Hand-over after the visit to the online toy brand

They want a mini hexacopter toy drone, ready to fly, for beginners indoors and outdoors in calm air. It sells through their web shop at the cheap end of the range, 100,000 a year, so every part and every minute of assembly counts.

Most returns on their present toys are broken propellers and craft that arrive damaged. A customer must be able to change a propeller at home without tools and see which one goes where. The craft travels in a thin carton and gets handled roughly: it must take a 50 N press of a hand on its top while standing on a table, and the toy drop test from 0.85 m, landing on any part of its underside. It must not be able to start in the parcel.

Targets:
- No more than 115 mm across, propellers included, and 30 mm tall.
- Flying mass under 30 g, so that it does little harm when it hits something.
- 6 minutes of flight on a charge, with enough thrust in hand to climb and to hold against a room draught.
- Recharged within 90 minutes.
- Radio reach of at least 20 m.
- A rotor caught in hair or a curtain must not burn out its motor.
- The flyer must be able to tell front from back in a dim room.

It has to work with two things they already stock. One is their 2.4 GHz hand controller. The other is their USB charging lead, which brings plain 5 V, with no charge control, to a keyed two-pin plug with pins 1.25 mm apart.

No payload and no camera. Processes and suppliers are ours to choose.

The designer's answer:

**What the craft has to survive**

Flying loads are small. I sized the rotors for a flying mass of 21 g, or 3.5 g a rotor. As drawn the craft comes to 24 g, so what depends on mass is checked at that too. Rough handling sets the structure. A 50 N press on the top, shared by six feet, is 8.3 N a foot. A fall from 0.85 m brings 0.024 × 9.81 × 0.85 = 0.200 J, perhaps all on one foot at the end of an arm.

**Six rotors inside 115 mm**

In a regular hexagon neighbouring rotors are as far apart as the motor circle's radius. With 35 mm, propellers of 32.4 mm pass each other with 2.6 mm to spare, and the craft is 70 + 32.4 = 102.4 mm across.

Filling the 115 mm would allow a radius of about 39 mm and propellers of 36.5 mm. In hover, at about 0.16 mN m and an estimated 31,000 rpm, a motor's shaft gives 0.5 W, and the bigger propeller would save about 11% of that, or 0.06 W. But at equal thrust it needs 13% more torque, so 27% more heat in the winding: 0.27 × 0.32² × 2 = 0.06 W. That eats up the saving, and the arms get longer. Propellers of 25 mm would need about 30% more ideal hover power, which the flight time can't spare. Gearing would pay only with much bigger propellers, which the width limit rules out. So each propeller sits directly on its motor's shaft.

Directions alternate round the craft. Speeding up one set of three against the other gives yaw; differences across the craft give roll and pitch.

**Motor against propeller**

The motor is a bought brushed coreless type, 6 × 12 mm with a 0.8 mm shaft in two bronze bushes. It gives 0.5 mN m per ampere and has 2 ohms. At 7 W mean, each takes 7 / 3.7 / 6 = 0.32 A, or 0.16 mN m, against 0.2 mN m rated. At 24 g it is 0.16 × 24 / 21 = 0.18 mN m. Full throttle is estimated at 0.7 A each, 4.2 A together.

At rest on full voltage a motor would draw 3.7 / 2 = 1.85 A, and six would trip the cell's 6 A cut-out. The controller therefore starts them at 40% duty: 0.74 A and 0.37 mN m each, 4.4 A together. A jammed rotor is to be stopped after 0.2 s. At 1.85² × 2 = 6.8 W, the 0.17 g copper coil gains about 20 K in that time.

**A circuit board that reaches every motor**

A small board in the middle would need wires along every arm. Instead one star-shaped FR4 board, 0.8 mm thick, carries the motor current along the arms. It is routed, with a 6.4 mm ring round each 6 mm can, and is clamped between two shells.

The cell lies below it, on the belly's floor. Above the board, the cell's corners, 16.4 mm from the centre, would need the canopy at 15.1 + 6 + 0.9 = 22.0 mm before any padding, and the blade tips pass 2.4 mm further out at about 23 mm. In the belly the cell also keeps the weight low. A foam pad, 10 × 10 × 6 mm, die-cut with adhesive on both faces, is squeezed to 4.25 mm between board and cell and keeps the pouch from sliding.

**Carrying a landing from foot to arm**

Each motor stands in a slotted cup of the lower shell, gripped by four crush ribs 5.8 mm across, on a hard ledge. Below it a soft TPE foot stands 2.1 mm out of the cup. Two ears of the foot lie under the can, so a landing goes through foot and can into the turret of the upper shell, whose arm bends. The skirts of that arm thicken from 0.9 to 1.5 mm at its neck, 27 mm from the centre, for this.

The nearest screw is 13.5 mm inboard of the motor, so the landing also tries to open the seam at the tip. A second screw there would have to fit round the can. Instead a hoop on the lower shell catches both the board's tab and a lug on the upper shell. Its posts are 0.75 mm thick and bend over 2.8 mm. Passing the lug takes 0.38 mm, a strain of about 1.5 × 0.75 × 0.38 / 2.8² = 5%, taking the posts as flat strips. For ABS that is near the limit; PP stands more. The lower shell is therefore PP, and the upper shell ABS, which is stiffer for the arms. But the posts are curved, and about 2.3 mm deep in the direction they bend, which can multiply the strain. It has to be worked out for the drawn shape before the mould is cut. The bar sits 0.2 mm above the lug, so it still snaps home on a thick board or a long can.

**Moulds for 100,000 a year**

Both shells, the foot and the two hands of propeller are injection moulded. Neither shell needs slides: slots, windows and notches lean 3 degrees, so the mould halves can shut on each other there. The lower shell's walls are mostly 0.75 mm, the canopy's 0.9 mm.

**Propellers that a customer can change**

The PP hub grips the shaft with a 0.75 mm bore over 1.2 mm of its length, and should pull off at about 20 N. A shoulder stops the shaft with the hub 0.5 mm above the turret. One pip under each blade and under the arm marks clockwise; two mark anticlockwise. The blades are about 0.75 mm thick over most of their length, because the moulder asks for at least 0.7 mm in PP; only the edges and tips run thinner. Thinner blades would need less torque.

**Cell, charging and switch**

The cell is a 180 mAh pouch rated 25C, or 4.5 A. Since the lead brings plain 5 V, the charger sits on the board and gives 180 mA, which takes about 70 minutes with the taper. The keyed socket hangs beside the cell.

The slide switch is rated for 50 mA, far below the motor current, so it only works the gate of a main transistor. The same transistor is off while the lead is in. Two red lamps at the nose and four blue ones shine through the hoops' windows. The cell's protection board faces the nose, which keeps the pouch from under the aerial.

**Leads, assembly and service**

Two 0.5 mm leads leave the rear of each motor, cross a channel in the foot, climb a duct on the cup's inner side and are soldered on top of the board. No lead crosses a moving joint.

Feet drop into the lower shell and motors press in on top of them. The board, already carrying switch, socket, pad and cell, snaps down over the cans, and the motor leads are soldered. Then the upper shell snaps on, six 1.2 × 5 mm screws go in from below, and the propellers are pressed on. Changing a motor or the cell means opening the shells and unsoldering; plugs and a battery door are left out for cost and mass.

**Check against the brief**

- Width: met, 102.4 mm before the guard. Height: met, 26 mm to the top of the hubs before the feet grow.
- Mass: still open. As drawn, shells, board, motors and cell weigh 6.7 + 2.3 + 8.4 + 4.6 = 22.0 g, and the small parts, leads and solder bring that to about 24 g, but without the guard and the bigger cell. With them it must stay under 21 × 0.2 / 0.16 = 26 g, where hover reaches the motors' rating. The cell adds about 4.3 × (0.26 / 0.18 − 1) = 1.9 g, which leaves 0.1 g for the guard and the taller feet. A PP ring of 1 × 1.5 mm round the tips alone would take 0.5 g, and 4 mm more on six feet, at 10 mm² each, about 0.2 g before their washers, so lighter shells or stronger motors have to be worked out first.
- Flight time: missed. At 21 g, 3.7 × 0.18 = 0.67 Wh at 7 W would last 5.7 minutes. At the 24 g drawn the power grows by (24 / 21)^1.5 to 8.6 W, which leaves 4.7 minutes. A bigger cell is needed: with it and the guard, at 26 g and 7 × (26 / 21)^1.5 = 9.6 W, six minutes take at least 9.6 × 0.1 / 3.7 = 0.26 Ah; what voltage sag and ageing add has to be measured. On the same plan a cell of 0.26 Ah is 6 × 0.26 / 0.18 = 8.7 mm thick. A bay deepened by 2.7 mm would hang only 0.6 mm above the table, and the present feet sink 0.8 mm under the 50 N press, so the cell has to wait for taller feet. The charging current must rise to suit, and the motors' heat in hover be measured, since 26 g leaves their 0.2 mN m rating no margin.
- Thrust: to be tested, with the guard and the bigger cell on board. I expect 1.5 to 2 times 21 g, which is 1.3 to 1.75 times the 24 g drawn; at 26 g the same thrust would be only 1.2 to 1.6 times.
- Recharge: to be timed. 0.18 Ah at 0.18 A takes 60 minutes, which leaves 30 of the 90 allowed for the taper, estimated at 10. For the same time the bigger cell must get 260 mA instead of 180 mA. The craft has no charge lamp.
- Hand controller and radio reach: to be tested. The board carries a 2.4 GHz radio, but the program that links it to their controller is still to be written.
- Charging lead: voltage and pin spacing fit; the plug's key is to be tested in the socket.
- 50 N press: to be tested. The feet sink 8.3 / 11 = 0.8 mm, which leaves the belly clear of the table, as the softer feet and the deeper bay still must; the thin crown is the doubt. A flat palm or a carton lid meets the propeller hubs first, which stand 3.4 mm higher than the crown, and pushes on the motors' shafts.
- Drop: missed. One foot stores ½ × 11 × 2.1² = 24 mJ of the 200 mJ before the cup touches, at 23 N. The rest goes into bending and tumbling. The arm is estimated to yield at about 30 N, which is a thin margin. The foot's ears also catch only 0.2 mm of the can's rim, and may be pressed into its recessed rear. The feet must become taller and softer, with a stiff washer between ears and can. The height limit leaves 30 − 26 = 4 mm, with which one foot could store ½ × 23 × 6.1 = 70 mJ at the same force; at 26 g the fall brings 0.026 × 9.81 × 0.85 = 0.217 J, and how much of the rest bends the arm has to be worked out. So has the foot's shape, since at 4.8 mm wide and 10.1 mm tall it may fold sideways instead of being squeezed, and a washer that lets the motor's leads through.
- Propeller change: to be tested at both ends of the bore's ±0.03 mm. The pips mark the right propeller, but they are only 0.7 mm across and about 0.2 mm high, in the part's own colour. Customers must try whether they can see them; if not, the marks must grow. Nothing stops a wrong propeller from going on.
- No start in the parcel: to be tested in the carton. With the switch off the motor supply is dead, but a lever that stands out of the body could be knocked on. With the switch 13.2 mm from the centre it would stand out by 0.6 mm. The switch therefore sits at 12 mm, where the lever ends 0.6 mm inside the body's edge, and the notch leaves about 1 mm at each end of its travel for a fingernail.
- Jammed rotor: to be tested, since it rests on flight software still to be written.
- Front and back: to be tested. Lamp colour tells them apart, if the lamps are bright enough.
- Cost: not costed. Parts, moulds and assembly time, with six screws and twelve motor leads to solder, have to be priced before release.

The rotors have no guards. That saves mass and width, and leaves fingers and blades exposed. A guard must go round their tips, where (115 − 102.4) / 2 = 6.3 mm is free on each side, and be tried with a test finger from the side. What carries it has to be worked out, since the hoops at the arms' tips must stay free to bend. Above and below, the blades stay within reach, so the instructions warn of them. They say to close the throttle and wait until all rotors stand still before reaching for the switch, which lies below and between two propellers, and to switch off before touching anything else on the craft.

**Bare blades and too small a cell**

The model that follows still lacks the guard, the bigger cell and the taller feet with their washers. All three hold up its release.

design.py (build123d, millimetres) builds the pieces and their assembly, and ends with product, the parts list, where each made piece names the folder of its shop programs. Its other words: bodies: what moves as one, the first standing still; joins: how the copies of a body hold; joints: a tree, each at 0 in the pose drawn; holds_by: the pair that keeps a setting, or hand, or load; stops: copies that meet at the end of a range; cables: drawn only; order: each copy with the way it comes from, and how far; show: about six seconds of the product at work; yearly: how many are made in a year; spec: the ratings, loads, sizes and flows of such a product; drives: what moves each axis; balances: it walks, flies, swims or balances; tolerances: datums, sizes and fits that matter, by piece. Part 1 of 2:

FILE: design.py
"""Palm-sized six-rotor toy drone.

The shells are drawn about the craft's upright axis, at their heights above the floor, with one arm along +x
and the nose toward -y. Feet, motors and propellers are drawn about their own axis, with +x pointing outward.
"""
import functools
import math

from build123d import *


# ---- craft
ARMS = 6
ARM_STEP = 360 / ARMS
MOTOR_CIRCLE_R = 35
HEADING = -30
BLADE_ANGLES = (334, 27, 85, 152, 210, 264)
HANDS = (1, -1, 1, -1, 1, -1)  # 1 turns anticlockwise, seen from above
SEAM_Z = 14.3  # where the shells meet, and the board lies
DRAFT = 1
SLOPE = math.tan(math.radians(DRAFT))
SHUT_OFF = 3  # the lean of slots, windows and notches, where one half of a mould shuts on the other

# ---- upper shell; a line of the star is its radius midway between two arms, then (along, across) an arm
UPPER_WALL = 0.9  # of the canopy; the turrets are thinner
CROWN_Z = 22.6
CROWN_R = 84
CEILING_Z = 21.4  # a flat inside the crown, for the ejector
SEAM_LINE = (16.7, (15.7, 6.9), (18, 5.8), (22, 4.75), (27, 3.9), (33, 3.1))
CREASE_LINE = (12.7, (12.2, 4.8), (14.7, 3.5), (19.5, 2.7), (26, 2.25), (33, 2))
SHOULDER_Z = (18.1, 18, 17.8, 17.3, 16.4, 15.2)  # top of the skirt, at the points of the seam line
SKIRT_WALLS = (0.9, 0.9, 1, 1.25, 1.5, 0.9)  # at the same points: thickest where a landing bends the arm most
SKIRT_LEAN = 2.5
SHOULDER_ROUND = 0.8
CREASE_ROUND = 0.6
CANOPY_ROUND = UPPER_WALL / 2  # inside the shoulders and creases
INSIDE_ROUND = 0.3
ROOT_ROUND = 0.25  # at the roots of bosses and webs
LIP_ROUND = 0.15  # inside the collars' lips, where the board's play leaves room for no more
COLLAR_R = 5
COLLAR_WALL = 0.5  # the lip round the board's ring
COLLAR_BLEND = ((-6.3, 3.5), (-4.2, 3.65), (-2.7, 4.15))  # an arc from the arm's skirt into the collar, from the motor's axis
COLLAR_EDGE_Z = 16.1
COLLAR_TOP_Z = 17.2
HUMP_Z = 16.5  # the collar rises toward its arm: its top's height on the motor's axis, and its slope
HUMP_TILT = 14
TURRET_R = 3.75
TURRET_TOP_Z = 19
RING_R = 2.6
RING_IN_R = 1.85
RING_TOP_Z = 19.4
POD_PLAY = 0.2  # a side, at cans and hoops: the shells shrink differently, and the board not at all
SHAFT_HOLE_D = 2.4
BOSS_CIRCLE_R = 21.5
BOSS_D = 3.1
PILOT_D = 0.95  # for a 1.2 thread-forming screw
PILOT_DEPTH = 4
WEB_T = 0.8  # ties each boss to both skirts
WEB_Z = 15.4
LUG_W = 3.6  # each collar's lug snaps under its hoop, above the board's tab
LUG_CATCH = 0.4
LUG_H = 0.6
LUG_LEAD = 0.25

# ---- lower shell
LOWER_WALL = 0.75  # PP, which fills the thin cups and lets the hoops flex
PLATE_T = 1.2
PLATE_Z = SEAM_Z - PLATE_T
PLATE_ROUND = 0.6
RIM_W = 1.5  # carries the skirt and the board's edge
CUP_TOP_R = 3.85
CUP_BOTTOM_R = 3.7  # leaves a wall that fills
CUP_BOTTOM_Z = 2.1
CUP_SADDLE_Z = 4.1  # the rim rises to this at the slots
CUP_ROUND = 0.4
SEAT_D = 6.1
GRIP_D = 5.8  # inside four crush ribs, which grip the 6 mm can
GRIP_RIB_D = 0.8
GRIP_TOP_Z = 9  # above it the ribs run out as a lead-in
LEDGE_Z = 5.3  # the pockets' floor
LEDGE_D = 4.85  # the ledge is the can's hard stop; the foot's ears lie in two pockets of it
LIP_Z = 4.5  # the ledge's underside
CUP_MOUTH_D = 5.5
SLOT_W = 1.6  # at its top
SLOT_TOP_Z = 8.6
DUCT_W = 2.9
DUCT_R = 4.5
DUCT_KNEE_Z = 5.6
DUCT_BOTTOM_Z = 3.6
GUSSET_Z = 9.2
GUSSET_R = 7.6
GROOVE_W = 1.4  # for two motor leads
GROOVE_R = 3.75
HOOP_IN_R = 5
HOOP_OUT_R = 5.75  # leaves a bar that fills
HOOP_HALF_W = 4
HOOP_TOP_Z = 17
HOOP_RAMP = (0.5, 0.7)  # across and down: tab and lug push the hoop aside on it
HOOP_ROOT_Z = PLATE_Z  # the posts stand free from here, so that they bend over 2.8
HOOP_FOOT_Z = 11.6  # where their brackets run into the cup
HOOP_BACK = 2.6  # beyond this, from the motor's axis, flange and collar stand back from the hoop
HOOP_GAP_R = 4  # the flange there
LATCH_PLAY = 0.2  # between lug and bar, so that the bar still snaps over a thick board or a long can
WINDOW_W = 4.3
BAY_APOTHEM = 16
BAY_HALF_W = 15.7
BAY_BOTTOM_Z = 3.3
BAY_DRAFT = 3
BAY_CORNER = 2.5
BAY_ROUND = 1.5
BAY_FLOOR_Z = BAY_BOTTOM_Z + LOWER_WALL
RIB_T = 0.8
RIB_H = 1.5
RIB_L = 9
SCREW_HOLE_D = 1.5
SCREW_RECESS_D = 2.7
SCREW_SEAT_Z = SEAM_Z - LOWER_WALL
PIPS = {-1: 1, 1: 2}  # under each arm and each blade: one pip for A (clockwise), two for B
PIP_D = 0.7
PIP_H = 0.15
PIP_PITCH = 1.2
ARM_PIP_R = 24.5

# ---- foot: TPE of 70 Shore A, about 11 N/mm; it takes a landing over the 2.1 that it stands out of the cup
FOOT_D = 4.8
FOOT_EARS_D = 5.9
FOOT_EAR_W = 3.4  # passes between the crush ribs
FOOT_EAR_T = 0.8
FOOT_HOLLOW_D = 3.2
FOOT_SOLE_T = 0.9
FOOT_KEY_W = 1.6
FOOT_CHANNEL_W = 1.8

# ---- motor: brushed coreless 6 x 12 with a 0.8 shaft; depths are below its front face
MOTOR_D = 6
MOTOR_L = 12
MOTOR_BOTTOM_Z = LEDGE_Z + FOOT_EAR_T
MOTOR_TOP_Z = MOTOR_BOTTOM_Z + MOTOR_L
SHAFT_D = 0.8
SHAFT_OUT = 5.5
CAN_WALL = 0.25
SLEEVE_D = 1.9
SLEEVE_NOSE = 0.3
SLEEVE_DEPTH = 8.6
BUSH_D = 1.5
BUSH_L = 1
MAGNET_D = 4.2
MAGNET_L = 7
COIL_D = 5.2
COIL_T = 0.35
COIL_L = 9
COIL_DEPTH = 9.7
COMMUTATOR_D = 1.4
CAP_DEPTH = 11
CAP_T = 0.6
MOTOR_LEAD_D = 0.5
MOTOR_OHMS = 2
MOTOR_NM_PER_A = 0.0005
START_DUTY = 0.4  # the most that the controller gives a motor at rest

# ---- propeller; each row is radius, leading edge, trailing edge, blade angle, thickness
HUB_D = 3
HUB_BOTTOM_Z = 19.5
HUB_H = 6.5
HUB_GRIP_D = 0.75
HUB_GRIP_BAND = 0.03  # plus or minus, so that the widest bore still grips
HUB_GRIP_L = 1.2  # pulls off with about 20 N
HUB_BORE_DEPTH = MOTOR_TOP_Z + SHAFT_OUT - HUB_BOTTOM_Z  # the shaft's end stops on a shoulder
HUB_EYE_D = 0.6
BLADE_PLANE = 3.8  # above the hub's lower face
BLADE_T = 0.75
BLADE_EDGE = 0.25
BLADE_CAMBER = 0.05  # of the chord
BLADE_PIP_R = 4
BLADE = ((0.6, 1.15, 1.15, 24, 2), (1.5, 1.2, 1.3, 23, 1.4), (2.1, 1.2, 1.4, 22.5, 1.05), (2.8, 1.25, 1.6, 22, 0.85), (4, 1.35, 1.9, 20, 0.8),
         (6, 1.6, 2.2, 18, BLADE_T), (8, 1.75, 2.4, 16, BLADE_T), (10, 1.85, 2.4, 14.5, BLADE_T), (12, 1.9, 2.2, 13, BLADE_T),
         (13.5, 1.8, 1.95, 12, 0.72), (14.7, 1.55, 1.6, 11.5, 0.65), (15.5, 1.2, 1.2, 11, 0.55), (16, 0.75, 0.75, 11, 0.45), (16.2, 0.35, 0.35, 11, 0.35))

# ---- board
BOARD_T = 0.8
BOARD_TOP_Z = SEAM_Z + BOARD_T
WINDOW_TOP_Z = BOARD_TOP_Z + LUG_H + LATCH_PLAY
BOARD_PLAY = 0.2  # inside the skirt
BOARD_RING_R = 4.35
BOARD_HOLE_D = MOTOR_D + 2 * POD_PLAY
BOARD_CORNER = 0.5
LEAD_NOTCH_R = 4.7
TAB_W = 4
TAB_R = 5.3  # only 0.3 under the hoop's bar, so that it snaps in
LAMP_R = 4.4  # under the tab, from the motor's axis
MOTOR_PAD = (28.2, 0.75)  # along and across an arm
CELL_PADS = ((9.2, 5), (-8.4, -7.5))  # plus, minus

# ---- slide switch at the tail: MSK-12C02 pattern, pegs 3 apart
SWITCH_ANGLE = 90
SWITCH_R = 12  # the lever ends 0.6 inside the body's edge, so that nothing knocks it on
SWITCH_SIZE = (2.6, 6.7, 1.4)
SWITCH_FRONT = 1.6
SWITCH_PEG = (0.33, 1.5)
SWITCH_PEG_HOLE_D = 0.9
SWITCH_LEGS = (-2.25, -0.75, 2.25)  # spare, common, on
SWITCH_LUGS = ((-0.78, 3.65), (1.43, 3.65))
SWITCH_TRAVEL = 1.5
LEVER_SIZE = (2.5, 1.3, 0.7)

# ---- charging socket beside the tail: two pins at 1.25, PicoBlade 53048 pattern
SOCKET_ANGLE = 150
SOCKET_R = 12.5  # to its pins; the whole socket hangs beside the cell, not over it
SOCKET_SIZE = (5.5, 4.25, 3.5)
SOCKET_FRONT = 4.5
SOCKET_PITCH = 1.25
SOCKET_HOLE_D = 0.5

# ---- cell 601725, its pad, and the screws
CELL_T = 6
CELL_W = 17
CELL_L = 25  # the bare pouch
CELL_GUARD_L = 3  # the protection board lies toward the nose, which keeps the pouch from under the aerial
CELL_GUARD_T = 4
CELL_PLAY = 0.5
CELL_LEAD_D = 0.9
CELL_LEAD_HOLE_D = 0.8
PAD_SIZE = (10, 10)
PAD_Y = 3.5  # toward the tail, clear of the parts under the board
PAD_CORNER = 1.5
PAD_T = 6  # free; squeezed by about 30%
SCREW_D = 1.2
SCREW_L = 5
SCREW_HEAD_D = 2.3
SCREW_HEAD_H = 1

UP = (Align.CENTER, Align.CENTER, Align.MIN)
DOWN = (Align.CENTER, Align.CENTER, Align.MAX)


# ======== the star, and other helpers
def polar(radius, angle):
    return radius * math.cos(math.radians(angle)), radius * math.sin(math.radians(angle))


def hollow(line, heights):
    """The points of one hollow, from the tip of the arm along +x to the tip of the next."""
    plan = [polar(line[0], ARM_STEP / 2), *line[1:]]
    near = [Vector(x, y, z) for (x, y), z in zip(plan, heights)]
    far = [Vector(p.X, -p.Y, p.Z).rotate(Axis.Z, ARM_STEP) for p in near[1:]]
    return near[::-1] + far


def hollow_curve(points):
    """A spline through a hollow's points; all share the seam's spacing, so that their lofts don't twist."""
    seam = hollow(SEAM_LINE, [0] * len(SEAM_LINE))
    run = [sum((b - a).length for a, b in zip(seam[:k], seam[1:])) for k in range(len(seam))]
    return Edge.make_spline(points, parameters=run)


def inset(points, distances):
    """A hollow's points, moved square to it into the body."""
    curve = hollow_curve(points)
    ways = [curve.tangent_at(p) for p in points]
    return [p + Vector(-w.Y, w.X).normalized() * d for p, w, d in zip(points, ways, distances)]


def star(points):
    """The closed outline of six hollows."""
    curves = [hollow_curve(points).rotate(Axis.Z, k * ARM_STEP) for k in range(ARMS)]
    tips = [Edge.make_line(a @ 1, b @ 0) for a, b in zip(curves, curves[1:] + curves[:1])]
    return Wire([edge for pair in zip(curves, tips) for edge in pair])


def both_ways(values):
    """Values at the points of the seam line, for a whole hollow."""
    return [*values[::-1], *values[1:]]


def seam_star(z, distance=0.0, walls=(0,) * len(SEAM_LINE)):
    """The seam's outline at a height, drawn in by a distance and by a wall at each point."""
    return star(inset(hollow(SEAM_LINE, [z] * len(SEAM_LINE)), [distance + wall for wall in both_ways(walls)]))


def crown_height(x, y):
    return CROWN_Z - CROWN_R + math.sqrt(CROWN_R ** 2 - x * x - y * y)


def pods():
    return PolarLocations(MOTOR_CIRCLE_R, ARMS)


def bosses():
    return PolarLocations(BOSS_CIRCLE_R, ARMS)


def turned(corners, rounds=()):
    """A body of revolution about z, from (radius, height) corners; rounds are (corner's number, radius)."""
    with BuildPart(mode=Mode.PRIVATE) as body:
        with BuildSketch(Plane.XZ) as profile:
            Polygon(*corners, align=None)
            for corner, radius in rounds:
                fillet(profile.vertices().sort_by_distance((*corners[corner], 0))[0], radius)
        revolve(axis=Axis.Z)
    return body.part


def beyond_back(body):
    """The part of a body of revolution that lies at a pod's hoop."""
    with BuildPart(mode=Mode.PRIVATE) as part:
        add(body)
        split(bisect_by=Plane.YZ.offset(HOOP_BACK), keep=Keep.TOP)
    return part.part


def blend(height, lean):
    """What rounds the corners between an arm and its collar, from the seam up or down; it leans in, and runs out in both."""
    with BuildPart(mode=Mode.PRIVATE) as body:
        for z in (0, height):
            near = [(x, y - abs(z) * math.tan(math.radians(lean))) for x, y in COLLAR_BLEND]
            far = [(x, -y) for x, y in near]
            with BuildSketch(Plane.XY.offset(SEAM_Z + z)):
                with BuildLine():
                    ThreePointArc(*far)
                    Line(far[-1], near[-1])
                    ThreePointArc(*near[::-1])
                    Line(near[0], far[0])
                make_face()
        loft(ruled=True)
    return body.part


def pip(depth):
    """A small stud that hangs from z = 0."""
    return turned([(0, 0), (0, -depth), (PIP_D / 2 - 0.1, -depth), (PIP_D / 2, 0)])


# ======== upper shell
def canopy(wall):
    """The crowned star with its skirt and sloping flanks; with a wall, the room inside it."""
    lean = math.tan(math.radians(SKIRT_LEAN))
    plan = [polar(CREASE_LINE[0], ARM_STEP / 2), *CREASE_LINE[1:]]
    shoulder = hollow(SEAM_LINE, [z - 0.45 * wall for z in SHOULDER_Z])
    skirt = [t if wall else 0 for t in SKIRT_WALLS]
    shoulder = inset(shoulder, [t + lean * (p.Z - SEAM_Z) for p, t in zip(shoulder, both_ways(skirt))])
    crease = inset(hollow(CREASE_LINE, [crown_height(*p) - wall for p in plan]), [0.5 * wall] * len(shoulder))
    past = [c + (c - s) * 0.4 for s, c in zip(shoulder, crease)]  # the flanks run on through the crown
    lines = [seam_star(SEAM_Z, walls=skirt), star(shoulder), star(past), star([Vector(p.X, p.Y, CROWN_Z + 3) for p in past])]
    with BuildPart(mode=Mode.PRIVATE) as body:
        add(Solid.make_loft(lines, ruled=True))
        with Locations((0, 0, CROWN_Z - CROWN_R)):
            Sphere(CROWN_R - wall, rotation=(0, 90, 0), mode=Mode.INTERSECT)
        along = lambda: body.edges().filter_by(lambda e: e.length > 20).sort_by(Axis.Z)
        fillet(along()[ARMS:2 * ARMS], CANOPY_ROUND if wall else SHOULDER_ROUND)
        fillet(along()[-ARMS:], CANOPY_ROUND if wall else CREASE_ROUND)
    return body.part


def turret():
    """The stepped cap over a motor, blended into its arm. Behind the hoop its collar stands back, and carries the lug."""
    lean, back, nose = 2 * SLOPE, HOOP_IN_R - POD_PLAY, HOOP_IN_R + LUG_CATCH
    with BuildPart(mode=Mode.PRIVATE) as lug:
        add(turned([(TURRET_R, BOARD_TOP_Z), (nose - LUG_LEAD, BOARD_TOP_Z), (nose, BOARD_TOP_Z + LUG_LEAD), (nose - lean / 2, BOARD_TOP_Z + LUG_H),
                    (TURRET_R, BOARD_TOP_Z + LUG_H)]))
        with BuildSketch(Plane.XY.offset(BOARD_TOP_Z)):
            Rectangle(2 * nose, LUG_W, align=(Align.MIN, Align.CENTER))
        extrude(amount=LUG_H, taper=DRAFT, mode=Mode.INTERSECT)
    with BuildPart(mode=Mode.PRIVATE) as hump:
        with Locations((0, 0, SEAM_Z)):
            Cone(COLLAR_R - 0.1, COLLAR_R - 0.3, TURRET_TOP_Z - SEAM_Z, align=UP)
        split(bisect_by=Plane(Location((0, 0, HUMP_Z), (0, HUMP_TILT, 0))), keep=Keep.BOTTOM)
        fillet(hump.faces().sort_by(Axis.Z)[-1].edges(), 0.6)
    with BuildPart(mode=Mode.PRIVATE) as body:
        add(turned([(0, SEAM_Z), (COLLAR_R, SEAM_Z), (COLLAR_R - lean, COLLAR_EDGE_Z), (TURRET_R + lean, COLLAR_TOP_Z),
                    (TURRET_R, TURRET_TOP_Z), (RING_R, TURRET_TOP_Z), (RING_R - lean, RING_TOP_Z), (RING_IN_R + lean, RING_TOP_Z),
                    (RING_IN_R, TURRET_TOP_Z), (0, TURRET_TOP_Z)], [(2, 0.7), (3, INSIDE_ROUND), (4, 0.35), (6, 0.25), (7, 0.25)]))
        add([hump.part, blend(1.6, 20)])
        add(beyond_back(turned([(back + lean / 2, SEAM_Z), (HOOP_OUT_R, SEAM_Z), (HOOP_OUT_R, HOOP_TOP_Z), (back - lean, HOOP_TOP_Z)])), mode=Mode.SUBTRACT)
        add(lug.part)
    return body.part


@functools.cache
def upper_skin():
    """The upper shell's outside: the canopy, and a turret over each motor."""
    with BuildPart(mode=Mode.PRIVATE) as skin:
        add(canopy(0))
        with pods():
            add(turret())
    return skin.part


def at_boss_root(edge):
    """Whether an edge lies where a boss or its web meets the canopy, or the one meets the other."""
    middle = edge @ 0.5
    p = middle.rotate(Axis.Z, -ARM_STEP * round(math.degrees(math.atan2(middle.Y, middle.X)) / ARM_STEP))
    along, straight = p.X - BOSS_CIRCLE_R, edge.geom_type == GeomType.LINE
    return not straight and p.Z > WEB_Z - 0.05 and abs(along) < BOSS_D / 2 + 0.1 and math.hypot(along, p.Y) > BOSS_D / 2 - 0.2


@functools.cache
def upper_room():
    """All that is hollow in the upper shell: the canopy's inside round its bosses and webs, the motor sockets, the room under each lug."""
    inner, thick, bore, hole = COLLAR_R - COLLAR_WALL, TURRET_R - 0.15, MOTOR_D / 2 + POD_PLAY, SHAFT_HOLE_D / 2
    socket = turned([(0, SEAM_Z), (inner + 0.03, SEAM_Z), (inner, BOARD_TOP_Z), (thick, BOARD_TOP_Z), (thick - 0.02, COLLAR_EDGE_Z - 0.3),
                     (bore + 0.03, COLLAR_TOP_Z - 0.6), (bore, MOTOR_TOP_Z), (hole + 0.02, MOTOR_TOP_Z), (hole, TURRET_TOP_Z), (0, TURRET_TOP_Z)],
                    [(2, LIP_ROUND), (4, INSIDE_ROUND), (6, INSIDE_ROUND)])
    root, floor = crown_height(BOSS_CIRCLE_R - BOSS_D, 0), BOARD_TOP_Z + PILOT_DEPTH
    with BuildPart(mode=Mode.PRIVATE) as boss:
        with BuildSketch(Plane.XY.offset(WEB_Z)):
            Rectangle(WEB_T, 2 * COLLAR_R)
            Rectangle(BOSS_D, BOSS_D - 1, mode=Mode.SUBTRACT)
        extrude(amount=root - WEB_Z, taper=-DRAFT / 2)
        add(turned([(PILOT_D / 2 + 0.2, BOARD_TOP_Z), (BOSS_D / 2 - 0.07, BOARD_TOP_Z), (BOSS_D / 2, root), (0, root), (0, floor),
                    (PILOT_D / 2 - 0.03, floor), (PILOT_D / 2, BOARD_TOP_Z + 0.3)], [(5, INSIDE_ROUND)]))
    with BuildPart(mode=Mode.PRIVATE) as notch:
        with BuildSketch(Plane.XY.offset(SEAM_Z)):
            with Locations((HOOP_BACK - 0.1, 0)):
                Rectangle(HOOP_OUT_R - HOOP_BACK + 0.3, 2 * COLLAR_R, align=(Align.MIN, Align.CENTER))
        extrude(amount=BOARD_T, taper=3)
    with BuildPart(mode=Mode.PRIVATE) as room:
        add(canopy(UPPER_WALL))
        split(bisect_by=Plane.XY.offset(CEILING_Z), keep=Keep.BOTTOM)
        with pods():
            add(socket)
            add(notch.part)
        with bosses():
            add(boss.part, mode=Mode.SUBTRACT)
        fillet(room.edges().filter_by(at_boss_root), ROOT_ROUND)
    return room.part


def make_upper_shell():
    with BuildPart() as shell:
        add(upper_skin())
        add(upper_room(), mode=Mode.SUBTRACT)
    return shell.part


# ======== lower shell
def bay(wall):
    """The belly bay, a hexagon with two corners cut; with a wall, the room inside it."""
    with BuildPart(mode=Mode.PRIVATE) as body:
        with BuildSketch(Plane.XY.offset(SEAM_Z)):
            RegularPolygon(BAY_APOTHEM - wall, ARMS, major_radius=False)
            Rectangle(2 * (BAY_HALF_W - wall), 4 * BAY_APOTHEM, mode=Mode.INTERSECT)
        extrude(amount=BAY_BOTTOM_Z + wall - SEAM_Z, taper=BAY_DRAFT)
        fillet(body.edges().filter_by(lambda e: abs(e.tangent_at().Z) > 0.9), BAY_CORNER - wall)
        fillet(body.edges().group_by(Axis.Z)[0], BAY_ROUND - wall)
    return body.part


def duct(rows, width):
    """A drafted rib from a cup's axis toward the body, through (height, reach) rows."""
    with BuildPart(mode=Mode.PRIVATE) as body:
        for z, reach in rows:
            with BuildSketch(Plane.XY.offset(z)):
                Rectangle(reach, width + 2 * SLOPE * (z - GUSSET_Z), align=(Align.MAX, Align.CENTER))
        loft(ruled=True)
    return body.part


def window():
    """The opening in a hoop and in the flange below it: it takes the board's tab and the collar's lug, and lets the lamp shine down and out."""
    with BuildPart(mode=Mode.PRIVATE) as body:
        for depth in (0, WINDOW_TOP_Z - HOOP_FOOT_Z):
            flare = 2 * depth * math.tan(math.radians(SHUT_OFF))
            with BuildSketch(Plane.XY.offset(WINDOW_TOP_Z - depth)):
                with Locations((HOOP_GAP_R - 0.07 - SLOPE * depth, 0)):
                    Rectangle(COLLAR_R + flare, WINDOW_W + flare, align=(Align.MIN, Align.CENTER))
        loft(ruled=True)
    return body.part


def slot():
    """The cut right across a cup, which opens toward its rim."""
    with BuildPart(mode=Mode.PRIVATE) as body:
        with BuildSketch(Plane.XY.offset(SLOT_TOP_Z)):
            Rectangle(SLOT_W, 2 * COLLAR_R)
        extrude(amount=-SLOT_TOP_Z, taper=-SHUT_OFF)
    return body.part


def hoop_gap(reach):
    """The gap that parts a hoop's posts from the flange."""
    return beyond_back(turned([(HOOP_GAP_R + 0.03, HOOP_ROOT_Z), (reach, HOOP_ROOT_Z), (reach, SEAM_Z), (HOOP_GAP_R, SEAM_Z)]))


def cup():
    """One motor cup, solid, with its flange, its saddle-shaped rim and its lead duct."""
    with BuildPart(mode=Mode.PRIVATE) as body:
        add(turned([(0, CUP_BOTTOM_Z - 0.5), (CUP_BOTTOM_R, CUP_BOTTOM_Z - 0.5), (CUP_TOP_R, PLATE_Z), (COLLAR_R - SLOPE * PLATE_T, PLATE_Z),
                    (COLLAR_R, SEAM_Z), (0, SEAM_Z)], [(2, 0.25), (3, PLATE_ROUND)]))
        with BuildSketch(Plane.XZ) as saddle:
            Polygon((-CUP_TOP_R, 0), (CUP_TOP_R, 0), (CUP_TOP_R, CUP_BOTTOM_Z), (0, CUP_SADDLE_Z), (-CUP_TOP_R, CUP_BOTTOM_Z), align=None)
            fillet(saddle.vertices().sort_by(Axis.Y)[-1], 1.5)
        extrude(amount=COLLAR_R, both=True, mode=Mode.SUBTRACT)
        rim = body.edges().filter_by(GeomType.LINE, reverse=True).filter_by(lambda e: e.bounding_box().max.Z < LEDGE_Z)
        fillet(rim, CUP_ROUND)
        add(duct([(DUCT_BOTTOM_Z, CUP_BOTTOM_R - 0.4), (DUCT_KNEE_Z, DUCT_R - 0.07), (GUSSET_Z, DUCT_R), (PLATE_Z + 0.2, GUSSET_R)], DUCT_W))
        add(turned([(0, 0), (CUP_MOUTH_D / 2 + SLOPE * LIP_Z, 0), (CUP_MOUTH_D / 2, LIP_Z), (0, LIP_Z)]), mode=Mode.SUBTRACT)
        add(hoop_gap(HOOP_OUT_R), mode=Mode.SUBTRACT)
        add(blend(0.1 - PLATE_T, 38))
    return body.part


@functools.cache
def hoop():
    """The catch at an arm's tip: a curved wall with a ramp, on a bracket; its window leaves a bar on two posts, over the tab and the lug."""
    lean = SLOPE / 2 * (HOOP_TOP_Z - SEAM_Z)
    with BuildPart(mode=Mode.PRIVATE) as body:
        add(turned([(CUP_BOTTOM_R, HOOP_FOOT_Z), (HOOP_OUT_R - 0.5, HOOP_ROOT_Z - 0.6), (HOOP_OUT_R - lean, HOOP_ROOT_Z + 0.2), (HOOP_OUT_R, SEAM_Z),
                    (HOOP_OUT_R - lean, HOOP_TOP_Z), (HOOP_IN_R + HOOP_RAMP[0], HOOP_TOP_Z), (HOOP_IN_R + lean, HOOP_TOP_Z - HOOP_RAMP[1]),
                    (HOOP_IN_R - lean, HOOP_ROOT_Z), (CUP_BOTTOM_R, HOOP_ROOT_Z)], [(4, 0.15), (7, INSIDE_ROUND)]))
        with BuildSketch(Plane.YZ.offset(HOOP_BACK)) as face:
            side = [(HOOP_HALF_W - 0.2, HOOP_FOOT_Z - 0.1), (HOOP_HALF_W, SEAM_Z), (HOOP_HALF_W - 0.15, HOOP_TOP_Z + 0.1)]
            Polygon(*side, *[(-y, z) for y, z in side[::-1]], align=None)
            fillet(face.vertices().group_by(Axis.Y)[-1], 0.7)
        extrude(amount=HOOP_OUT_R, mode=Mode.INTERSECT)
    return body.part


@functools.cache
def lower_skin():
    """The lower shell's outside: star plate, belly bay, slotted cups, hoops, and the pips that tell each rotor's hand."""
    with BuildPart(mode=Mode.PRIVATE) as skin:
        add(Solid.make_loft([seam_star(PLATE_Z, 2 * SLOPE * PLATE_T), seam_star(SEAM_Z)], ruled=True))
        fillet(skin.edges().group_by(Axis.Z)[0].filter_by(lambda e: e.length > 20), PLATE_ROUND)
        add(bay(0))
        with pods():
            add(cup())
            add(hoop())
            add(window(), mode=Mode.SUBTRACT)
            add(slot(), mode=Mode.SUBTRACT)
        with Locations((0, 0, SCREW_SEAT_Z)), bosses():
            Cylinder(SCREW_RECESS_D / 2, PLATE_T, align=DOWN, mode=Mode.SUBTRACT)
        with Locations(*[(*polar(ARM_PIP_R + n * PIP_PITCH, k * ARM_STEP), PLATE_Z) for k in range(ARMS) for n in range(PIPS[HANDS[k]])]):
            add(pip(PIP_H))
    return skin.part


def motor_seat():
    """The room for a foot and a motor in a cup: a ledge with two pockets, a bore with a lead-in, and four crush ribs."""
    with BuildPart(mode=Mode.PRIVATE) as rib:
        for z, reach in ((MOTOR_BOTTOM_Z, GRIP_D / 2), (GRIP_TOP_Z, GRIP_D / 2 + 0.03), (GRIP_TOP_Z + 2, SEAT_D / 2 + 0.1)):
            with BuildSketch(Plane.XY.offset(z)):
                with Locations((reach + GRIP_RIB_D / 2, 0)):
                    Circle(GRIP_RIB_D / 2)
        loft(ruled=True)
    with BuildPart(mode=Mode.PRIVATE) as pockets:
        add(turned([(0, LEDGE_Z), (SEAT_D / 2 - 0.07, LEDGE_Z), (SEAT_D / 2 - 0.03, MOTOR_BOTTOM_Z), (0, MOTOR_BOTTOM_Z)]))
        with BuildSketch(Plane.XY.offset(LEDGE_Z)):
            Rectangle(FOOT_EAR_W + 0.2, 2 * SEAT_D)
        extrude(amount=FOOT_EAR_T, taper=-DRAFT, mode=Mode.INTERSECT)
    with BuildPart(mode=Mode.PRIVATE) as seat:
        add(turned([(0, LIP_Z), (LEDGE_D / 2 - 0.02, LIP_Z), (LEDGE_D / 2 + 0.02, MOTOR_BOTTOM_Z), (SEAT_D / 2 - 0.03, MOTOR_BOTTOM_Z),
                    (SEAT_D / 2 + 0.04, SEAM_Z - 0.3), (SEAT_D / 2 + 0.3, SEAM_Z), (0, SEAM_Z)]))
        with PolarLocations(0, 4, 45):
            add(rib.part, mode=Mode.SUBTRACT)
        add(pockets.part)
    return seat.part


@functools.cache
def lower_room():
    """All that is hollow in the lower shell: tray, bay, motor seats, lead grooves, notches and screw holes. The floor under the cell is shut."""
    groove = duct([(LIP_Z, CUP_MOUTH_D / 2 - 0.1), (DUCT_KNEE_Z + 0.2, GROOVE_R - 0.05), (GUSSET_Z + 0.3, GROOVE_R),
                   (PLATE_Z + 0.4, GUSSET_R - LOWER_WALL), (SEAM_Z, GUSSET_R - LOWER_WALL + 0.03)], GROOVE_W)
    with BuildPart(mode=Mode.PRIVATE) as room:
        with BuildSketch(Plane.XY.offset(SEAM_Z)):  # the tray, round the screw pads
            add(Face(seam_star(0, RIM_W)))
            Circle(MOTOR_CIRCLE_R - GUSSET_R - LOWER_WALL, mode=Mode.INTERSECT)
            with bosses():
                Circle(SCREW_RECESS_D / 2 + LOWER_WALL, mode=Mode.SUBTRACT)
        extrude(amount=LOWER_WALL - PLATE_T)
        add(bay(LOWER_WALL))
        with pods():
            add(motor_seat())
            add(groove)
        for angle, width, depth in ((SWITCH_ANGLE, LEVER_SIZE[1] + SWITCH_TRAVEL + 2, SWITCH_SIZE[2] + 0.6),
                                    (SOCKET_ANGLE, SOCKET_SIZE[1] + 0.8, SOCKET_SIZE[2] + 0.2)):
            with BuildSketch(Plane.XY.offset(SEAM_Z)):
                with PolarLocations(BAY_APOTHEM, 1, angle):
                    Rectangle(5, width)
            extrude(amount=-depth, taper=SHUT_OFF)
        with Locations((0, 0, SEAM_Z)), bosses():
            Cylinder(SCREW_HOLE_D / 2, LOWER_WALL, align=DOWN)
        with BuildSketch(Plane.XY.offset(BAY_FLOOR_Z)):  # a rib at each side of the cell
            with GridLocations(CELL_W + 2 * CELL_PLAY + RIB_T, 0, 2, 1):
                Rectangle(RIB_T, RIB_L)
        extrude(amount=RIB_H, taper=DRAFT, mode=Mode.SUBTRACT)
    return room.part


def make_lower_shell():
    with BuildPart() as shell:
        add(lower_skin())
        add(lower_room(), mode=Mode.SUBTRACT)
    return shell.part


# ======== foot
def foot_skin():
    """A soft dome with two ears that lie under the motor, and two keys for the cup's slots. It fits either way round."""
    with BuildPart(mode=Mode.PRIVATE) as ears:
        add(turned([(0, LEDGE_Z), (FOOT_EARS_D / 2 - 0.02, LEDGE_Z), (FOOT_EARS_D / 2, MOTOR_BOTTOM_Z), (0, MOTOR_BOTTOM_Z)]))
        with BuildSketch(Plane.XY.offset(MOTOR_BOTTOM_Z)):
            Rectangle(FOOT_EAR_W, 2 * FOOT_EARS_D)
        extrude(amount=-FOOT_EAR_T, taper=DRAFT, mode=Mode.INTERSECT)
    with BuildPart(mode=Mode.PRIVATE) as skin:
        add(turned([(0, 0), (FOOT_D / 2 - 0.08, 0), (FOOT_D / 2, MOTOR_BOTTOM_Z), (0, MOTOR_BOTTOM_Z)], [(1, FOOT_D / 2 - 0.3)]))
        add(ears.part)
        for z, length, width in ((FOOT_D / 2, FOOT_D - 0.6, FOOT_KEY_W - 0.15), (LEDGE_Z, FOOT_EARS_D - 0.3, FOOT_KEY_W)):
            with BuildSketch(Plane.XY.offset(z)):
                Rectangle(width, length)
        loft()
    return skin.part


def foot_room():
    """The foot's hollow, and the channel right across it that lets the motor leads out toward the duct."""
    with BuildPart(mode=Mode.PRIVATE) as room:
        add(turned([(0, FOOT_SOLE_T), (FOOT_HOLLOW_D / 2 - 0.1, FOOT_SOLE_T), (FOOT_HOLLOW_D / 2, MOTOR_BOTTOM_Z), (0, MOTOR_BOTTOM_Z)],
                   [(1, FOOT_HOLLOW_D / 2 - 0.3)]))
        with BuildSketch(Plane.XY.offset(MOTOR_BOTTOM_Z)):
            Rectangle(2 * FOOT_EARS_D, FOOT_CHANNEL_W)
        extrude(amount=LIP_Z - MOTOR_BOTTOM_Z, taper=DRAFT)
    return room.part


def make_foot():
    with BuildPart() as foot:
        add(foot_skin())
        add(foot_room(), mode=Mode.SUBTRACT)
    return foot.part


# ======== propellers
def mean_line(row, hand):
    """Trailing edge, crest and leading edge of a blade's cambered mean line."""
    radius, lead, trail, angle, _ = row
    at = lambda y, z: Vector(radius, hand * y, BLADE_PLANE + y * math.tan(math.radians(angle)) + z)
    return at(-trail, 0), at(0.6 * lead - 0.4 * trail, BLADE_CAMBER * (lead + trail)), at(lead, 0)


def blade_section(row, hand):
    """A cambered aerofoil across the blade, at its blade angle."""
    halves = [Vector(0, 0, t / 2) for t in (BLADE_EDGE, row[-1], BLADE_EDGE)]
    back, face = ([p + half * side for p, half in zip(mean_line(row, hand), halves)] for side in (1, -1))
    return Wire([Edge.make_spline(back, parameters=[0, 0.6, 1]), Edge.make_line(back[-1], face[-1]),
                 Edge.make_spline(face[::-1], parameters=[0, 0.4, 1]), Edge.make_line(face[0], back[0])])


def hub_bore():
    """The shaft's seat, with a lead-in below, a band that grips and a shoulder; it goes on as the eye in the dome."""
    guide, grip, eye, step = SHAFT_D / 2, HUB_GRIP_D / 2, HUB_EYE_D / 2, HUB_BORE_DEPTH - HUB_GRIP_L
    return turned([(0, 0), (guide + 0.3, 0), (guide, 0.3), (guide, step - 0.2), (grip, step), (grip, HUB_BORE_DEPTH), (eye, HUB_BORE_DEPTH),
                   (eye - 0.02, HUB_H), (0, HUB_H)])


def propeller(hand):
    """Domed hub and two blades that lift when they turn with their hand. Both blades carry its pips, so that it stays in balance."""
    with BuildPart(mode=Mode.PRIVATE) as blade:
        add(Solid.make_loft([blade_section(row, hand) for row in BLADE]))
        with Locations(*[(BLADE_PIP_R + n * PIP_PITCH, 0, BLADE_PLANE + 0.1) for n in range(PIPS[hand])]):
            add(pip(BLADE_T / 2 + PIP_H))
    with BuildPart() as body:
        add(turned([(0, 0), (HUB_D / 2 - 0.05, 0), (HUB_D / 2, BLADE_PLANE - 0.8), (HUB_D / 2, HUB_H), (0, HUB_H)], [(1, 0.2), (3, HUB_D / 2 - 0.2)]))
        with PolarLocations(0, 2):
            add(blade.part)
        add(hub_bore(), mode=Mode.SUBTRACT)
    return body.part


def make_propeller_a():
    return propeller(-1)


def make_propeller_b():
    return propeller(1)


# ======== board and pad
SWITCH_PLACE = Rot(0, 0, SWITCH_ANGLE) * Pos(SWITCH_R, 0)
SOCKET_PLACE = Rot(0, 0, SOCKET_ANGLE) * Pos(SOCKET_R, 0)


@functools.cache
def board_outline():
    """The routed star: a ring with a lamp tab and a lead notch for each motor, and the screw holes."""
    with BuildSketch(mode=Mode.PRIVATE) as ring:
        Circle(TAB_R)
        Rectangle(2 * TAB_R, TAB_W, align=(Align.MIN, Align.CENTER), mode=Mode.INTERSECT)
        Circle(BOARD_RING_R)
    with BuildSketch(mode=Mode.PRIVATE) as outline:
        add(Face(seam_star(0, BOARD_PLAY, SKIRT_WALLS)))
        with pods():
            add(ring.sketch)
        fillet(outline.vertices(), BOARD_CORNER)
        with pods():
            Circle(BOARD_HOLE_D / 2, mode=Mode.SUBTRACT)
            SlotOverall(LEAD_NOTCH_R, GROOVE_W, align=(Align.MAX, Align.CENTER), mode=Mode.SUBTRACT)
        with bosses():
            Circle(SCREW_HOLE_D / 2, mode=Mode.SUBTRACT)
    return outline.sketch


def make_board():
    with BuildPart() as board:
        extrude(board_outline(), amount=BOARD_T, dir=(0, 0, 1))
        with Locations(SWITCH_PLACE), Locations(*[(SWITCH_PEG[0], side * SWITCH_PEG[1]) for side in (1, -1)]):
            Hole(SWITCH_PEG_HOLE_D / 2)
        with Locations(SOCKET_PLACE), GridLocations(0, SOCKET_PITCH, 1, 2):
            Hole(SOCKET_HOLE_D / 2)
        with Locations(*CELL_PADS):
            Hole(CELL_LEAD_HOLE_D / 2)
    return board.part


def make_pad():
    with BuildPart() as pad:
        with BuildSketch():
            RectangleRounded(*PAD_SIZE, PAD_CORNER)
        extrude(amount=PAD_T)
    return pad.part


# ======== bought: the motor
def tube(outer, inner, top, length):
    with BuildPart() as part:
        with Locations((0, 0, top)):
            Cylinder(outer / 2, length, align=DOWN)
        Hole(inner / 2)
    return part.part


def make_motor_can():
    outer, inner, neck = MOTOR_D / 2, MOTOR_D / 2 - CAN_WALL, SLEEVE_D / 2
    with BuildPart() as can:
        add(turned([(neck, 0), (outer, 0), (outer, -MOTOR_L), (inner, -MOTOR_L), (inner, -CAN_WALL), (neck + CAN_WALL, -CAN_WALL),
                    (neck + CAN_WALL, -1.2), (neck, -1.2)], [(1, 0.4), (4, 0.15)]))
    return can.part


def make_motor_sleeve():
    return tube(SLEEVE_D, BUSH_D, SLEEVE_NOSE, SLEEVE_NOSE + SLEEVE_DEPTH)


def make_motor_magnet():
    return tube(MAGNET_D, SLEEVE_D, MAGNET_L - SLEEVE_DEPTH, MAGNET_L)


def make_motor_bush():
    return tube(BUSH_D, SHAFT_D + 0.04, 0, BUSH_L)


def make_motor_cap():
    """The rear cap: it takes the shaft's end thrust, and carries two brushes on posts."""
    with BuildPart() as cap:
        with Locations((0, 0, -CAP_DEPTH)):
            Cylinder(MOTOR_D / 2 - CAN_WALL, CAP_T, align=DOWN)
            with PolarLocations(COMMUTATOR_D / 2 + 0.08, 2):
                with Locations((0, 1.8, 0)):
                    Box(0.7, 0.7, 0.9, align=UP)
                with Locations((0, 0.6, 0.6)):
                    Box(0.1, 2.2, 0.4)
    return cap.part


def make_motor_shaft():
    with BuildPart() as shaft:
        with Locations((0, 0, SHAFT_OUT)):
            Cylinder(SHAFT_D / 2, SHAFT_OUT + CAP_DEPTH - 0.02, align=DOWN)
        chamfer(shaft.edges().filter_by(GeomType.CIRCLE), 0.1)
    return shaft.part


def make_motor_coil():
    """The self-supporting winding on its disc and commutator."""
    outer, hub, end = COIL_D / 2, COMMUTATOR_D / 2, 0.15 - CAP_DEPTH
    with BuildPart() as coil:
        add(turned([(SHAFT_D / 2, end), (hub, end), (hub, -COIL_DEPTH), (outer, -COIL_DEPTH), (outer, COIL_L - COIL_DEPTH),
                    (outer - COIL_T, COIL_L - COIL_DEPTH), (outer - COIL_T, 0.7 - COIL_DEPTH), (SHAFT_D / 2, 0.7 - COIL_DEPTH)]))
    return coil.part


# ======== bought: cell, switch, socket, screw
def make_cell():
    with BuildPart() as cell:
        with Locations((0, CELL_GUARD_L / 2, 0)):
            Box(CELL_W, CELL_L, CELL_T, align=UP)
        fillet(cell.edges().filter_by(Axis.Y), 0.3 * CELL_T)
        fillet(cell.faces().sort_by(Axis.Y)[-1].edges(), 0.12 * CELL_T)
    return cell.part


def make_cell_guard():
    with BuildPart() as guard:
        with Locations((0, -CELL_L / 2, 0.5)):
            Box(CELL_W - 2, CELL_GUARD_L, CELL_GUARD_T, align=UP)
        fillet(guard.faces().sort_by(Axis.Y)[0].edges(), 0.5)
    return guard.part


def make_switch_body():
    """Hangs under the board (z = 0), with its lever toward +x."""
    depth, length, height = SWITCH_SIZE
    with BuildPart() as body:
        with Locations((SWITCH_FRONT - depth / 2, 0, 0)):
            Box(*SWITCH_SIZE, align=DOWN)
        with Locations((SWITCH_FRONT - 0.8, 0, -height / 2)):  # the slider's track, and its slot
            Box(1.06, LEVER_SIZE[1] + SWITCH_TRAVEL + 1, LEVER_SIZE[2] + 0.06, mode=Mode.SUBTRACT)
        with Locations((SWITCH_FRONT, 0, -height / 2)):
            Box(1, LEVER_SIZE[1] + SWITCH_TRAVEL + 0.2, LEVER_SIZE[2] + 0.06, mode=Mode.SUBTRACT)
        with Locations(*[(SWITCH_PEG[0], side * SWITCH_PEG[1]) for side in (1, -1)]):
            Cylinder(0.375, 0.5, align=UP)
        with Locations(*[(SWITCH_FRONT - depth - 0.4, y) for y in SWITCH_LEGS]):
            Box(1, 0.4, 0.15, align=DOWN)
        with Locations(*[(x, side * y) for x, y in SWITCH_LUGS for side in (1, -1)]):
            Box(0.4, 0.8, 0.15, align=DOWN)
    return body.part


def make_switch_lever():
    """Drawn at off."""
    with BuildPart() as lever:
        with Locations((SWITCH_FRONT - 0.8, -SWITCH_TRAVEL / 2, -SWITCH_SIZE[2] / 2)):
            Box(1, LEVER_SIZE[1] + 1, LEVER_SIZE[2])
            Box(LEVER_SIZE[0] + 0.8, *LEVER_SIZE[1:], align=(Align.MIN, Align.CENTER, Align.CENTER))
        chamfer(lever.edges().filter_by(Axis.Z).group_by(Axis.X)[-1], 0.2)
    return lever.part


def make_socket():
    """Hangs under the board (z = 0), with its keyed mouth toward +x."""
    depth, width, height = SOCKET_SIZE
    with BuildPart() as socket:
        with Locations((SOCKET_FRONT - depth / 2, 0, 0)):
            Box(*SOCKET_SIZE, align=DOWN)
        with Locations((SOCKET_FRONT, 0, -height / 2)):
            Box(7, width - 1, height - 1.1, mode=Mode.SUBTRACT)
            with Locations((0, 0, -height / 2)):
                Box(5, 1.6, 1.4, mode=Mode.SUBTRACT)
        with GridLocations(0, SOCKET_PITCH, 1, 2):
            Box(0.3, 0.3, BOARD_T + 1, align=UP)
            with Locations((2, 0, -height / 2)):
                Box(3, 0.3, 0.5)
    return socket.part


def make_screw():
    """Pan-head thread-forming screw with a cross recess."""
    shank, head = SCREW_D / 2, SCREW_HEAD_D / 2
    with BuildPart() as screw:
        add(turned([(0, -SCREW_L), (0.15, -SCREW_L), (shank, 0.8 * SCREW_D - SCREW_L), (shank, 0), (head, 0), (head, SCREW_HEAD_H),
                    (0, SCREW_HEAD_H)], [(5, 0.4)]))
        with Locations((0, 0, SCREW_HEAD_H)), PolarLocations(0, 2, angular_range=180):
            Box(SCREW_D, 0.3, 0.5, align=DOWN, mode=Mode.SUBTRACT)
    return screw.part


# ======== places
CRAFT = Rot(0, 0, HEADING)
UNDER_BOARD = CRAFT * Pos(0, 0, SEAM_Z)


def arm(k):
    return CRAFT * Rot(0, 0, k * ARM_STEP)


def pod(k, z=0.0):
    return arm(k) * Pos(MOTOR_CIRCLE_R, 0, z)


def rotor(k, z):
    return Location(pod(k, z).position, (0, 0, BLADE_ANGLES[k]))


def point(place, *xyz):
    return [round(v, 3) for v in (place * Pos(*xyz)).position]


def way(place, *xyz):
    return [round(v, 4) for v in (place * Pos(*xyz)).position - place.position]


def motor_lead(k, side, colour):
    """From the rear cap, through the foot's channel, up the duct and over the board's notch to its pad."""
    bend, y = 3.1 * MOTOR_LEAD_D, side * 0.28
    x, cap, top = -(MOTOR_D + MOTOR_LEAD_D) / 2 - 0.08, MOTOR_TOP_Z - CAP_DEPTH - CAP_T, BOARD_TOP_Z + 0.3
    stops = [((x + 2 * bend, y, cap), (0, 0, -1)), ((x + bend, y, cap - bend), (-1, 0, 0)), ((x, y, cap), (0, 0, 1)),
             ((x, y, top - bend), (0, 0, 1)), ((x - bend, y, top), (-1, 0, 0)),
             ((MOTOR_PAD[0] - MOTOR_CIRCLE_R, side * MOTOR_PAD[1], top - 0.05), (-1, side * 0.4, 0))]
    return {"d": MOTOR_LEAD_D, "finish": f"{colour} plastic", "through": [["frame", point(pod(k), *p), way(pod(k), *w)] for p, w in stops]}


def cell_lead(side, slack, pad, colour):
    """From the top of the protection board, over the pouch and round its slack, to a plated hole in the board."""
    z = BAY_FLOOR_Z + CELL_T + 1.2
    stops = [((side * 4, -CELL_L / 2, BAY_FLOOR_Z + 0.5 + CELL_GUARD_T), (0, 0, 1)), ((side * 5, 3 - CELL_L / 2, z), (side * 0.4, 1, 0)),
             *[((x, y, z), (u, v, 0)) for x, y, u, v in slack], ((*pad, SEAM_Z), (0, 0, 1))]
    return {"d": CELL_LEAD_D, "finish": f"{colour} plastic", "through": [["frame", point(CRAFT, *p), way(CRAFT, *Vector(w).normalized())] for p, w in stops]}

if __name__ == "__main__":
    foot, screw, propeller_a, propeller_b = make_foot(), make_screw(), make_propeller_a(), make_propeller_b()
    can, sleeve, magnet, bush = make_motor_can(), make_motor_sleeve(), make_motor_magnet(), make_motor_bush()
    cap, shaft, coil = make_motor_cap(), make_motor_shaft(), make_motor_coil()
    motors_a, motors_b = ([pod(k, MOTOR_TOP_Z) for k in range(ARMS) if HANDS[k] == hand] for hand in (-1, 1))
    bushes = [Pos(0, 0, z) for z in (SLEEVE_NOSE, BUSH_L - SLEEVE_DEPTH)]
    assembly = Compound(children=[
        CRAFT * make_lower_shell(),  # Lower shell-1
        CRAFT * make_upper_shell(),  # Upper shell-1
        UNDER_BOARD * make_board(),  # Board-1
        UNDER_BOARD * SWITCH_PLACE * make_switch_body(),  # Switch body-1
        UNDER_BOARD * SWITCH_PLACE * make_switch_lever(),  # Switch lever-1
        UNDER_BOARD * SOCKET_PLACE * make_socket(),  # Charging socket-1
        UNDER_BOARD * Pos(0, PAD_Y, -PAD_T) * make_pad(),  # Pad-1
        CRAFT * Pos(0, 0, BAY_FLOOR_Z) * make_cell(),  # Cell-1
        CRAFT * Pos(0, 0, BAY_FLOOR_Z) * make_cell_guard(),  # Cell protection-1
        *[pod(k) * foot for k in range(ARMS)],  # Foot
        *[place * can for place in motors_a],  # Motor can A
        *[place * sleeve for place in motors_a],  # Motor sleeve A
        *[place * magnet for place in motors_a],  # Motor magnet A
        *[place * seat * bush for seat in bushes for place in motors_a],  # Motor bush A
        *[place * cap for place in motors_a],  # Motor cap A
        *[place * shaft for place in motors_a],  # Motor shaft A
        *[place * coil for place in motors_a],  # Motor coil A
        *[place * can for place in motors_b],  # Motor can B
        *[place * sleeve for place in motors_b],  # Motor sleeve B
        *[place * magnet for place in motors_b],  # Motor magnet B
        *[place * seat * bush for seat in bushes for place in motors_b],  # Motor bush B
        *[place * cap for place in motors_b],  # Motor cap B
        *[place * shaft for place in motors_b],  # Motor shaft B
        *[place * coil for place in motors_b],  # Motor coil B
        *[rotor(k, HUB_BOTTOM_Z) * propeller_a for k in range(ARMS) if HANDS[k] < 0],  # Propeller A
        *[rotor(k, HUB_BOTTOM_Z) * propeller_b for k in range(ARMS) if HANDS[k] > 0],  # Propeller B
        *[arm(k) * Location((BOSS_CIRCLE_R, 0, SCREW_SEAT_Z), (180, 0, 0)) * screw for k in range(ARMS)],  # Screw
    ])

KINDS = {-1: "A", 1: "B"}
LEAD_COLOURS = {-1: ("red", "blue"), 1: ("white", "black")}  # plus, minus
MOTORS = {hand: f"brushed coreless motor 0612 {turning}, {' and '.join(LEAD_COLOURS[hand])} leads, shaft 0.8 x 5.5, 3.7 V, 0.6 A at 47000 rpm with a 30 mm propeller"
          for hand, turning in ((-1, "CW (clockwise)"), (1, "CCW (anticlockwise)"))}
MOTOR_PARTS = {"can": ("steel, nickel plated", "nickel", 0.48), "sleeve": ("brass", "brass", 0.08), "magnet": ("neodymium", "blackened steel", 0.57),
               "bush": ("sintered bronze", "bronze", 0.01), "cap": ("PA6", "white plastic", 0.02), "shaft": ("stainless steel", "steel", 0.06),
               "coil": ("copper", "copper", 0.17)}  # material, finish, grams
CELL = "lithium polymer pouch cell 601725, 3.7 V, 180 mAh, 25C, with leads and a protection board that cuts off at 4.28 V, 2.8 V and 6 A"
SWITCH = "slide switch SPDT MSK-12C02, 6.7 x 2.6, 1.5 mm travel, lever 2.5, right angle, 12 V 50 mA"
TEAL = "#0a4f7c plastic"
ROTORS = range(1, ARMS + 1)
on_rotor = lambda piece, n, more=0: f"{piece} {KINDS[HANDS[n - 1]]}-{(n + 1) // 2 + more}"  # the name of that rotor's copy
spin = lambda turns: {f"rotor {n}": HANDS[n - 1] * 360 * turns[n - 1] for n in ROTORS}

product = {
    "name": "Mini hexacopter toy drone",
    "yearly": 100000,
    "pieces": {
        "Lower shell": {"folder": "lower_shell", "material": "PP", "finish": "#261850 plastic"},
        "Upper shell": {"folder": "upper_shell", "material": "ABS", "finish": "#1a1230 plastic"},
        "Board": {"folder": "board", "material": "FR4", "finish": "green"},
        "Pad": {"folder": "pad", "material": "foam", "finish": "black foam"},
        "Foot": {"folder": "foot", "material": "TPE", "finish": TEAL},
        "Propeller A": {"folder": "propeller_a", "material": "PP", "finish": TEAL},
        "Propeller B": {"folder": "propeller_b", "material": "PP", "finish": TEAL},
        **{f"Motor {part} {kind}": {"bought": MOTORS[hand], "material": material, "finish": finish, "grams": grams}
           for hand, kind in KINDS.items() for part, (material, finish, grams) in MOTOR_PARTS.items()},
        "Cell": {"bought": CELL, "material": "foil pouch, lithium polymer", "finish": "silver foil", "grams": 4.3},
        "Cell protection": {"bought": CELL, "material": "circuit board under polyimide tape", "finish": "yellow tape", "grams": 0.3},
        "Switch body": {"bought": SWITCH, "material": "zinc steel", "finish": "zinc steel", "grams": 0.06},
        "Switch lever": {"bought": SWITCH, "material": "pom", "finish": "black plastic", "grams": 0.01},
        "Charging socket": {"bought": "board socket, 2 pins at 1.25 mm, keyed, right angle, 1 A", "material": "PA6", "finish": "white plastic", "grams": 0.07},
        "Screw": {"bought": f"TAPPING {SCREW_D}x{SCREW_L}"},
    },
    "tolerances": {f"Propeller {kind}": {"features": [{"at": [0, 0, HUB_BORE_DEPTH - HUB_GRIP_L / 2], "d": HUB_GRIP_D, "size": [-HUB_GRIP_BAND, HUB_GRIP_BAND]}]}
                   for kind in KINDS.values()},
    "bodies": {
        "frame": ["Lower shell-1"],
        **{f"rotor {n}": [on_rotor(piece, n) for piece in ("Motor shaft", "Motor coil", "Propeller")] for n in ROTORS},
        "switch": ["Switch lever-1"],
    },
    "joins": [
        ["Board-1", "Lower shell-1", "snap"],  # the hoops keep the board until the screws clamp it
        ["Upper shell-1", "Lower shell-1", "snap"],  # the lugs under the hoops shut each arm at its motor
        ["Switch body-1", "Board-1", "solder"],
        ["Charging socket-1", "Board-1", "solder"],
        ["Pad-1", "Board-1", "glue"],  # double-sided foam tape, permanent on this face
        ["Cell-1", "Pad-1", "glue"],  # and peelable on this one: it keeps the pouch from sliding against the bay's walls in a crash
        ["Cell protection-1", "Cell-1", "glue"],  # welded to the pouch's tabs and taped on by the cell's maker
        *[[on_rotor("Motor can", n), "Lower shell-1", "press"] for n in ROTORS],
        *[[on_rotor("Propeller", n), on_rotor("Motor shaft", n), "press"] for n in ROTORS],
    ],
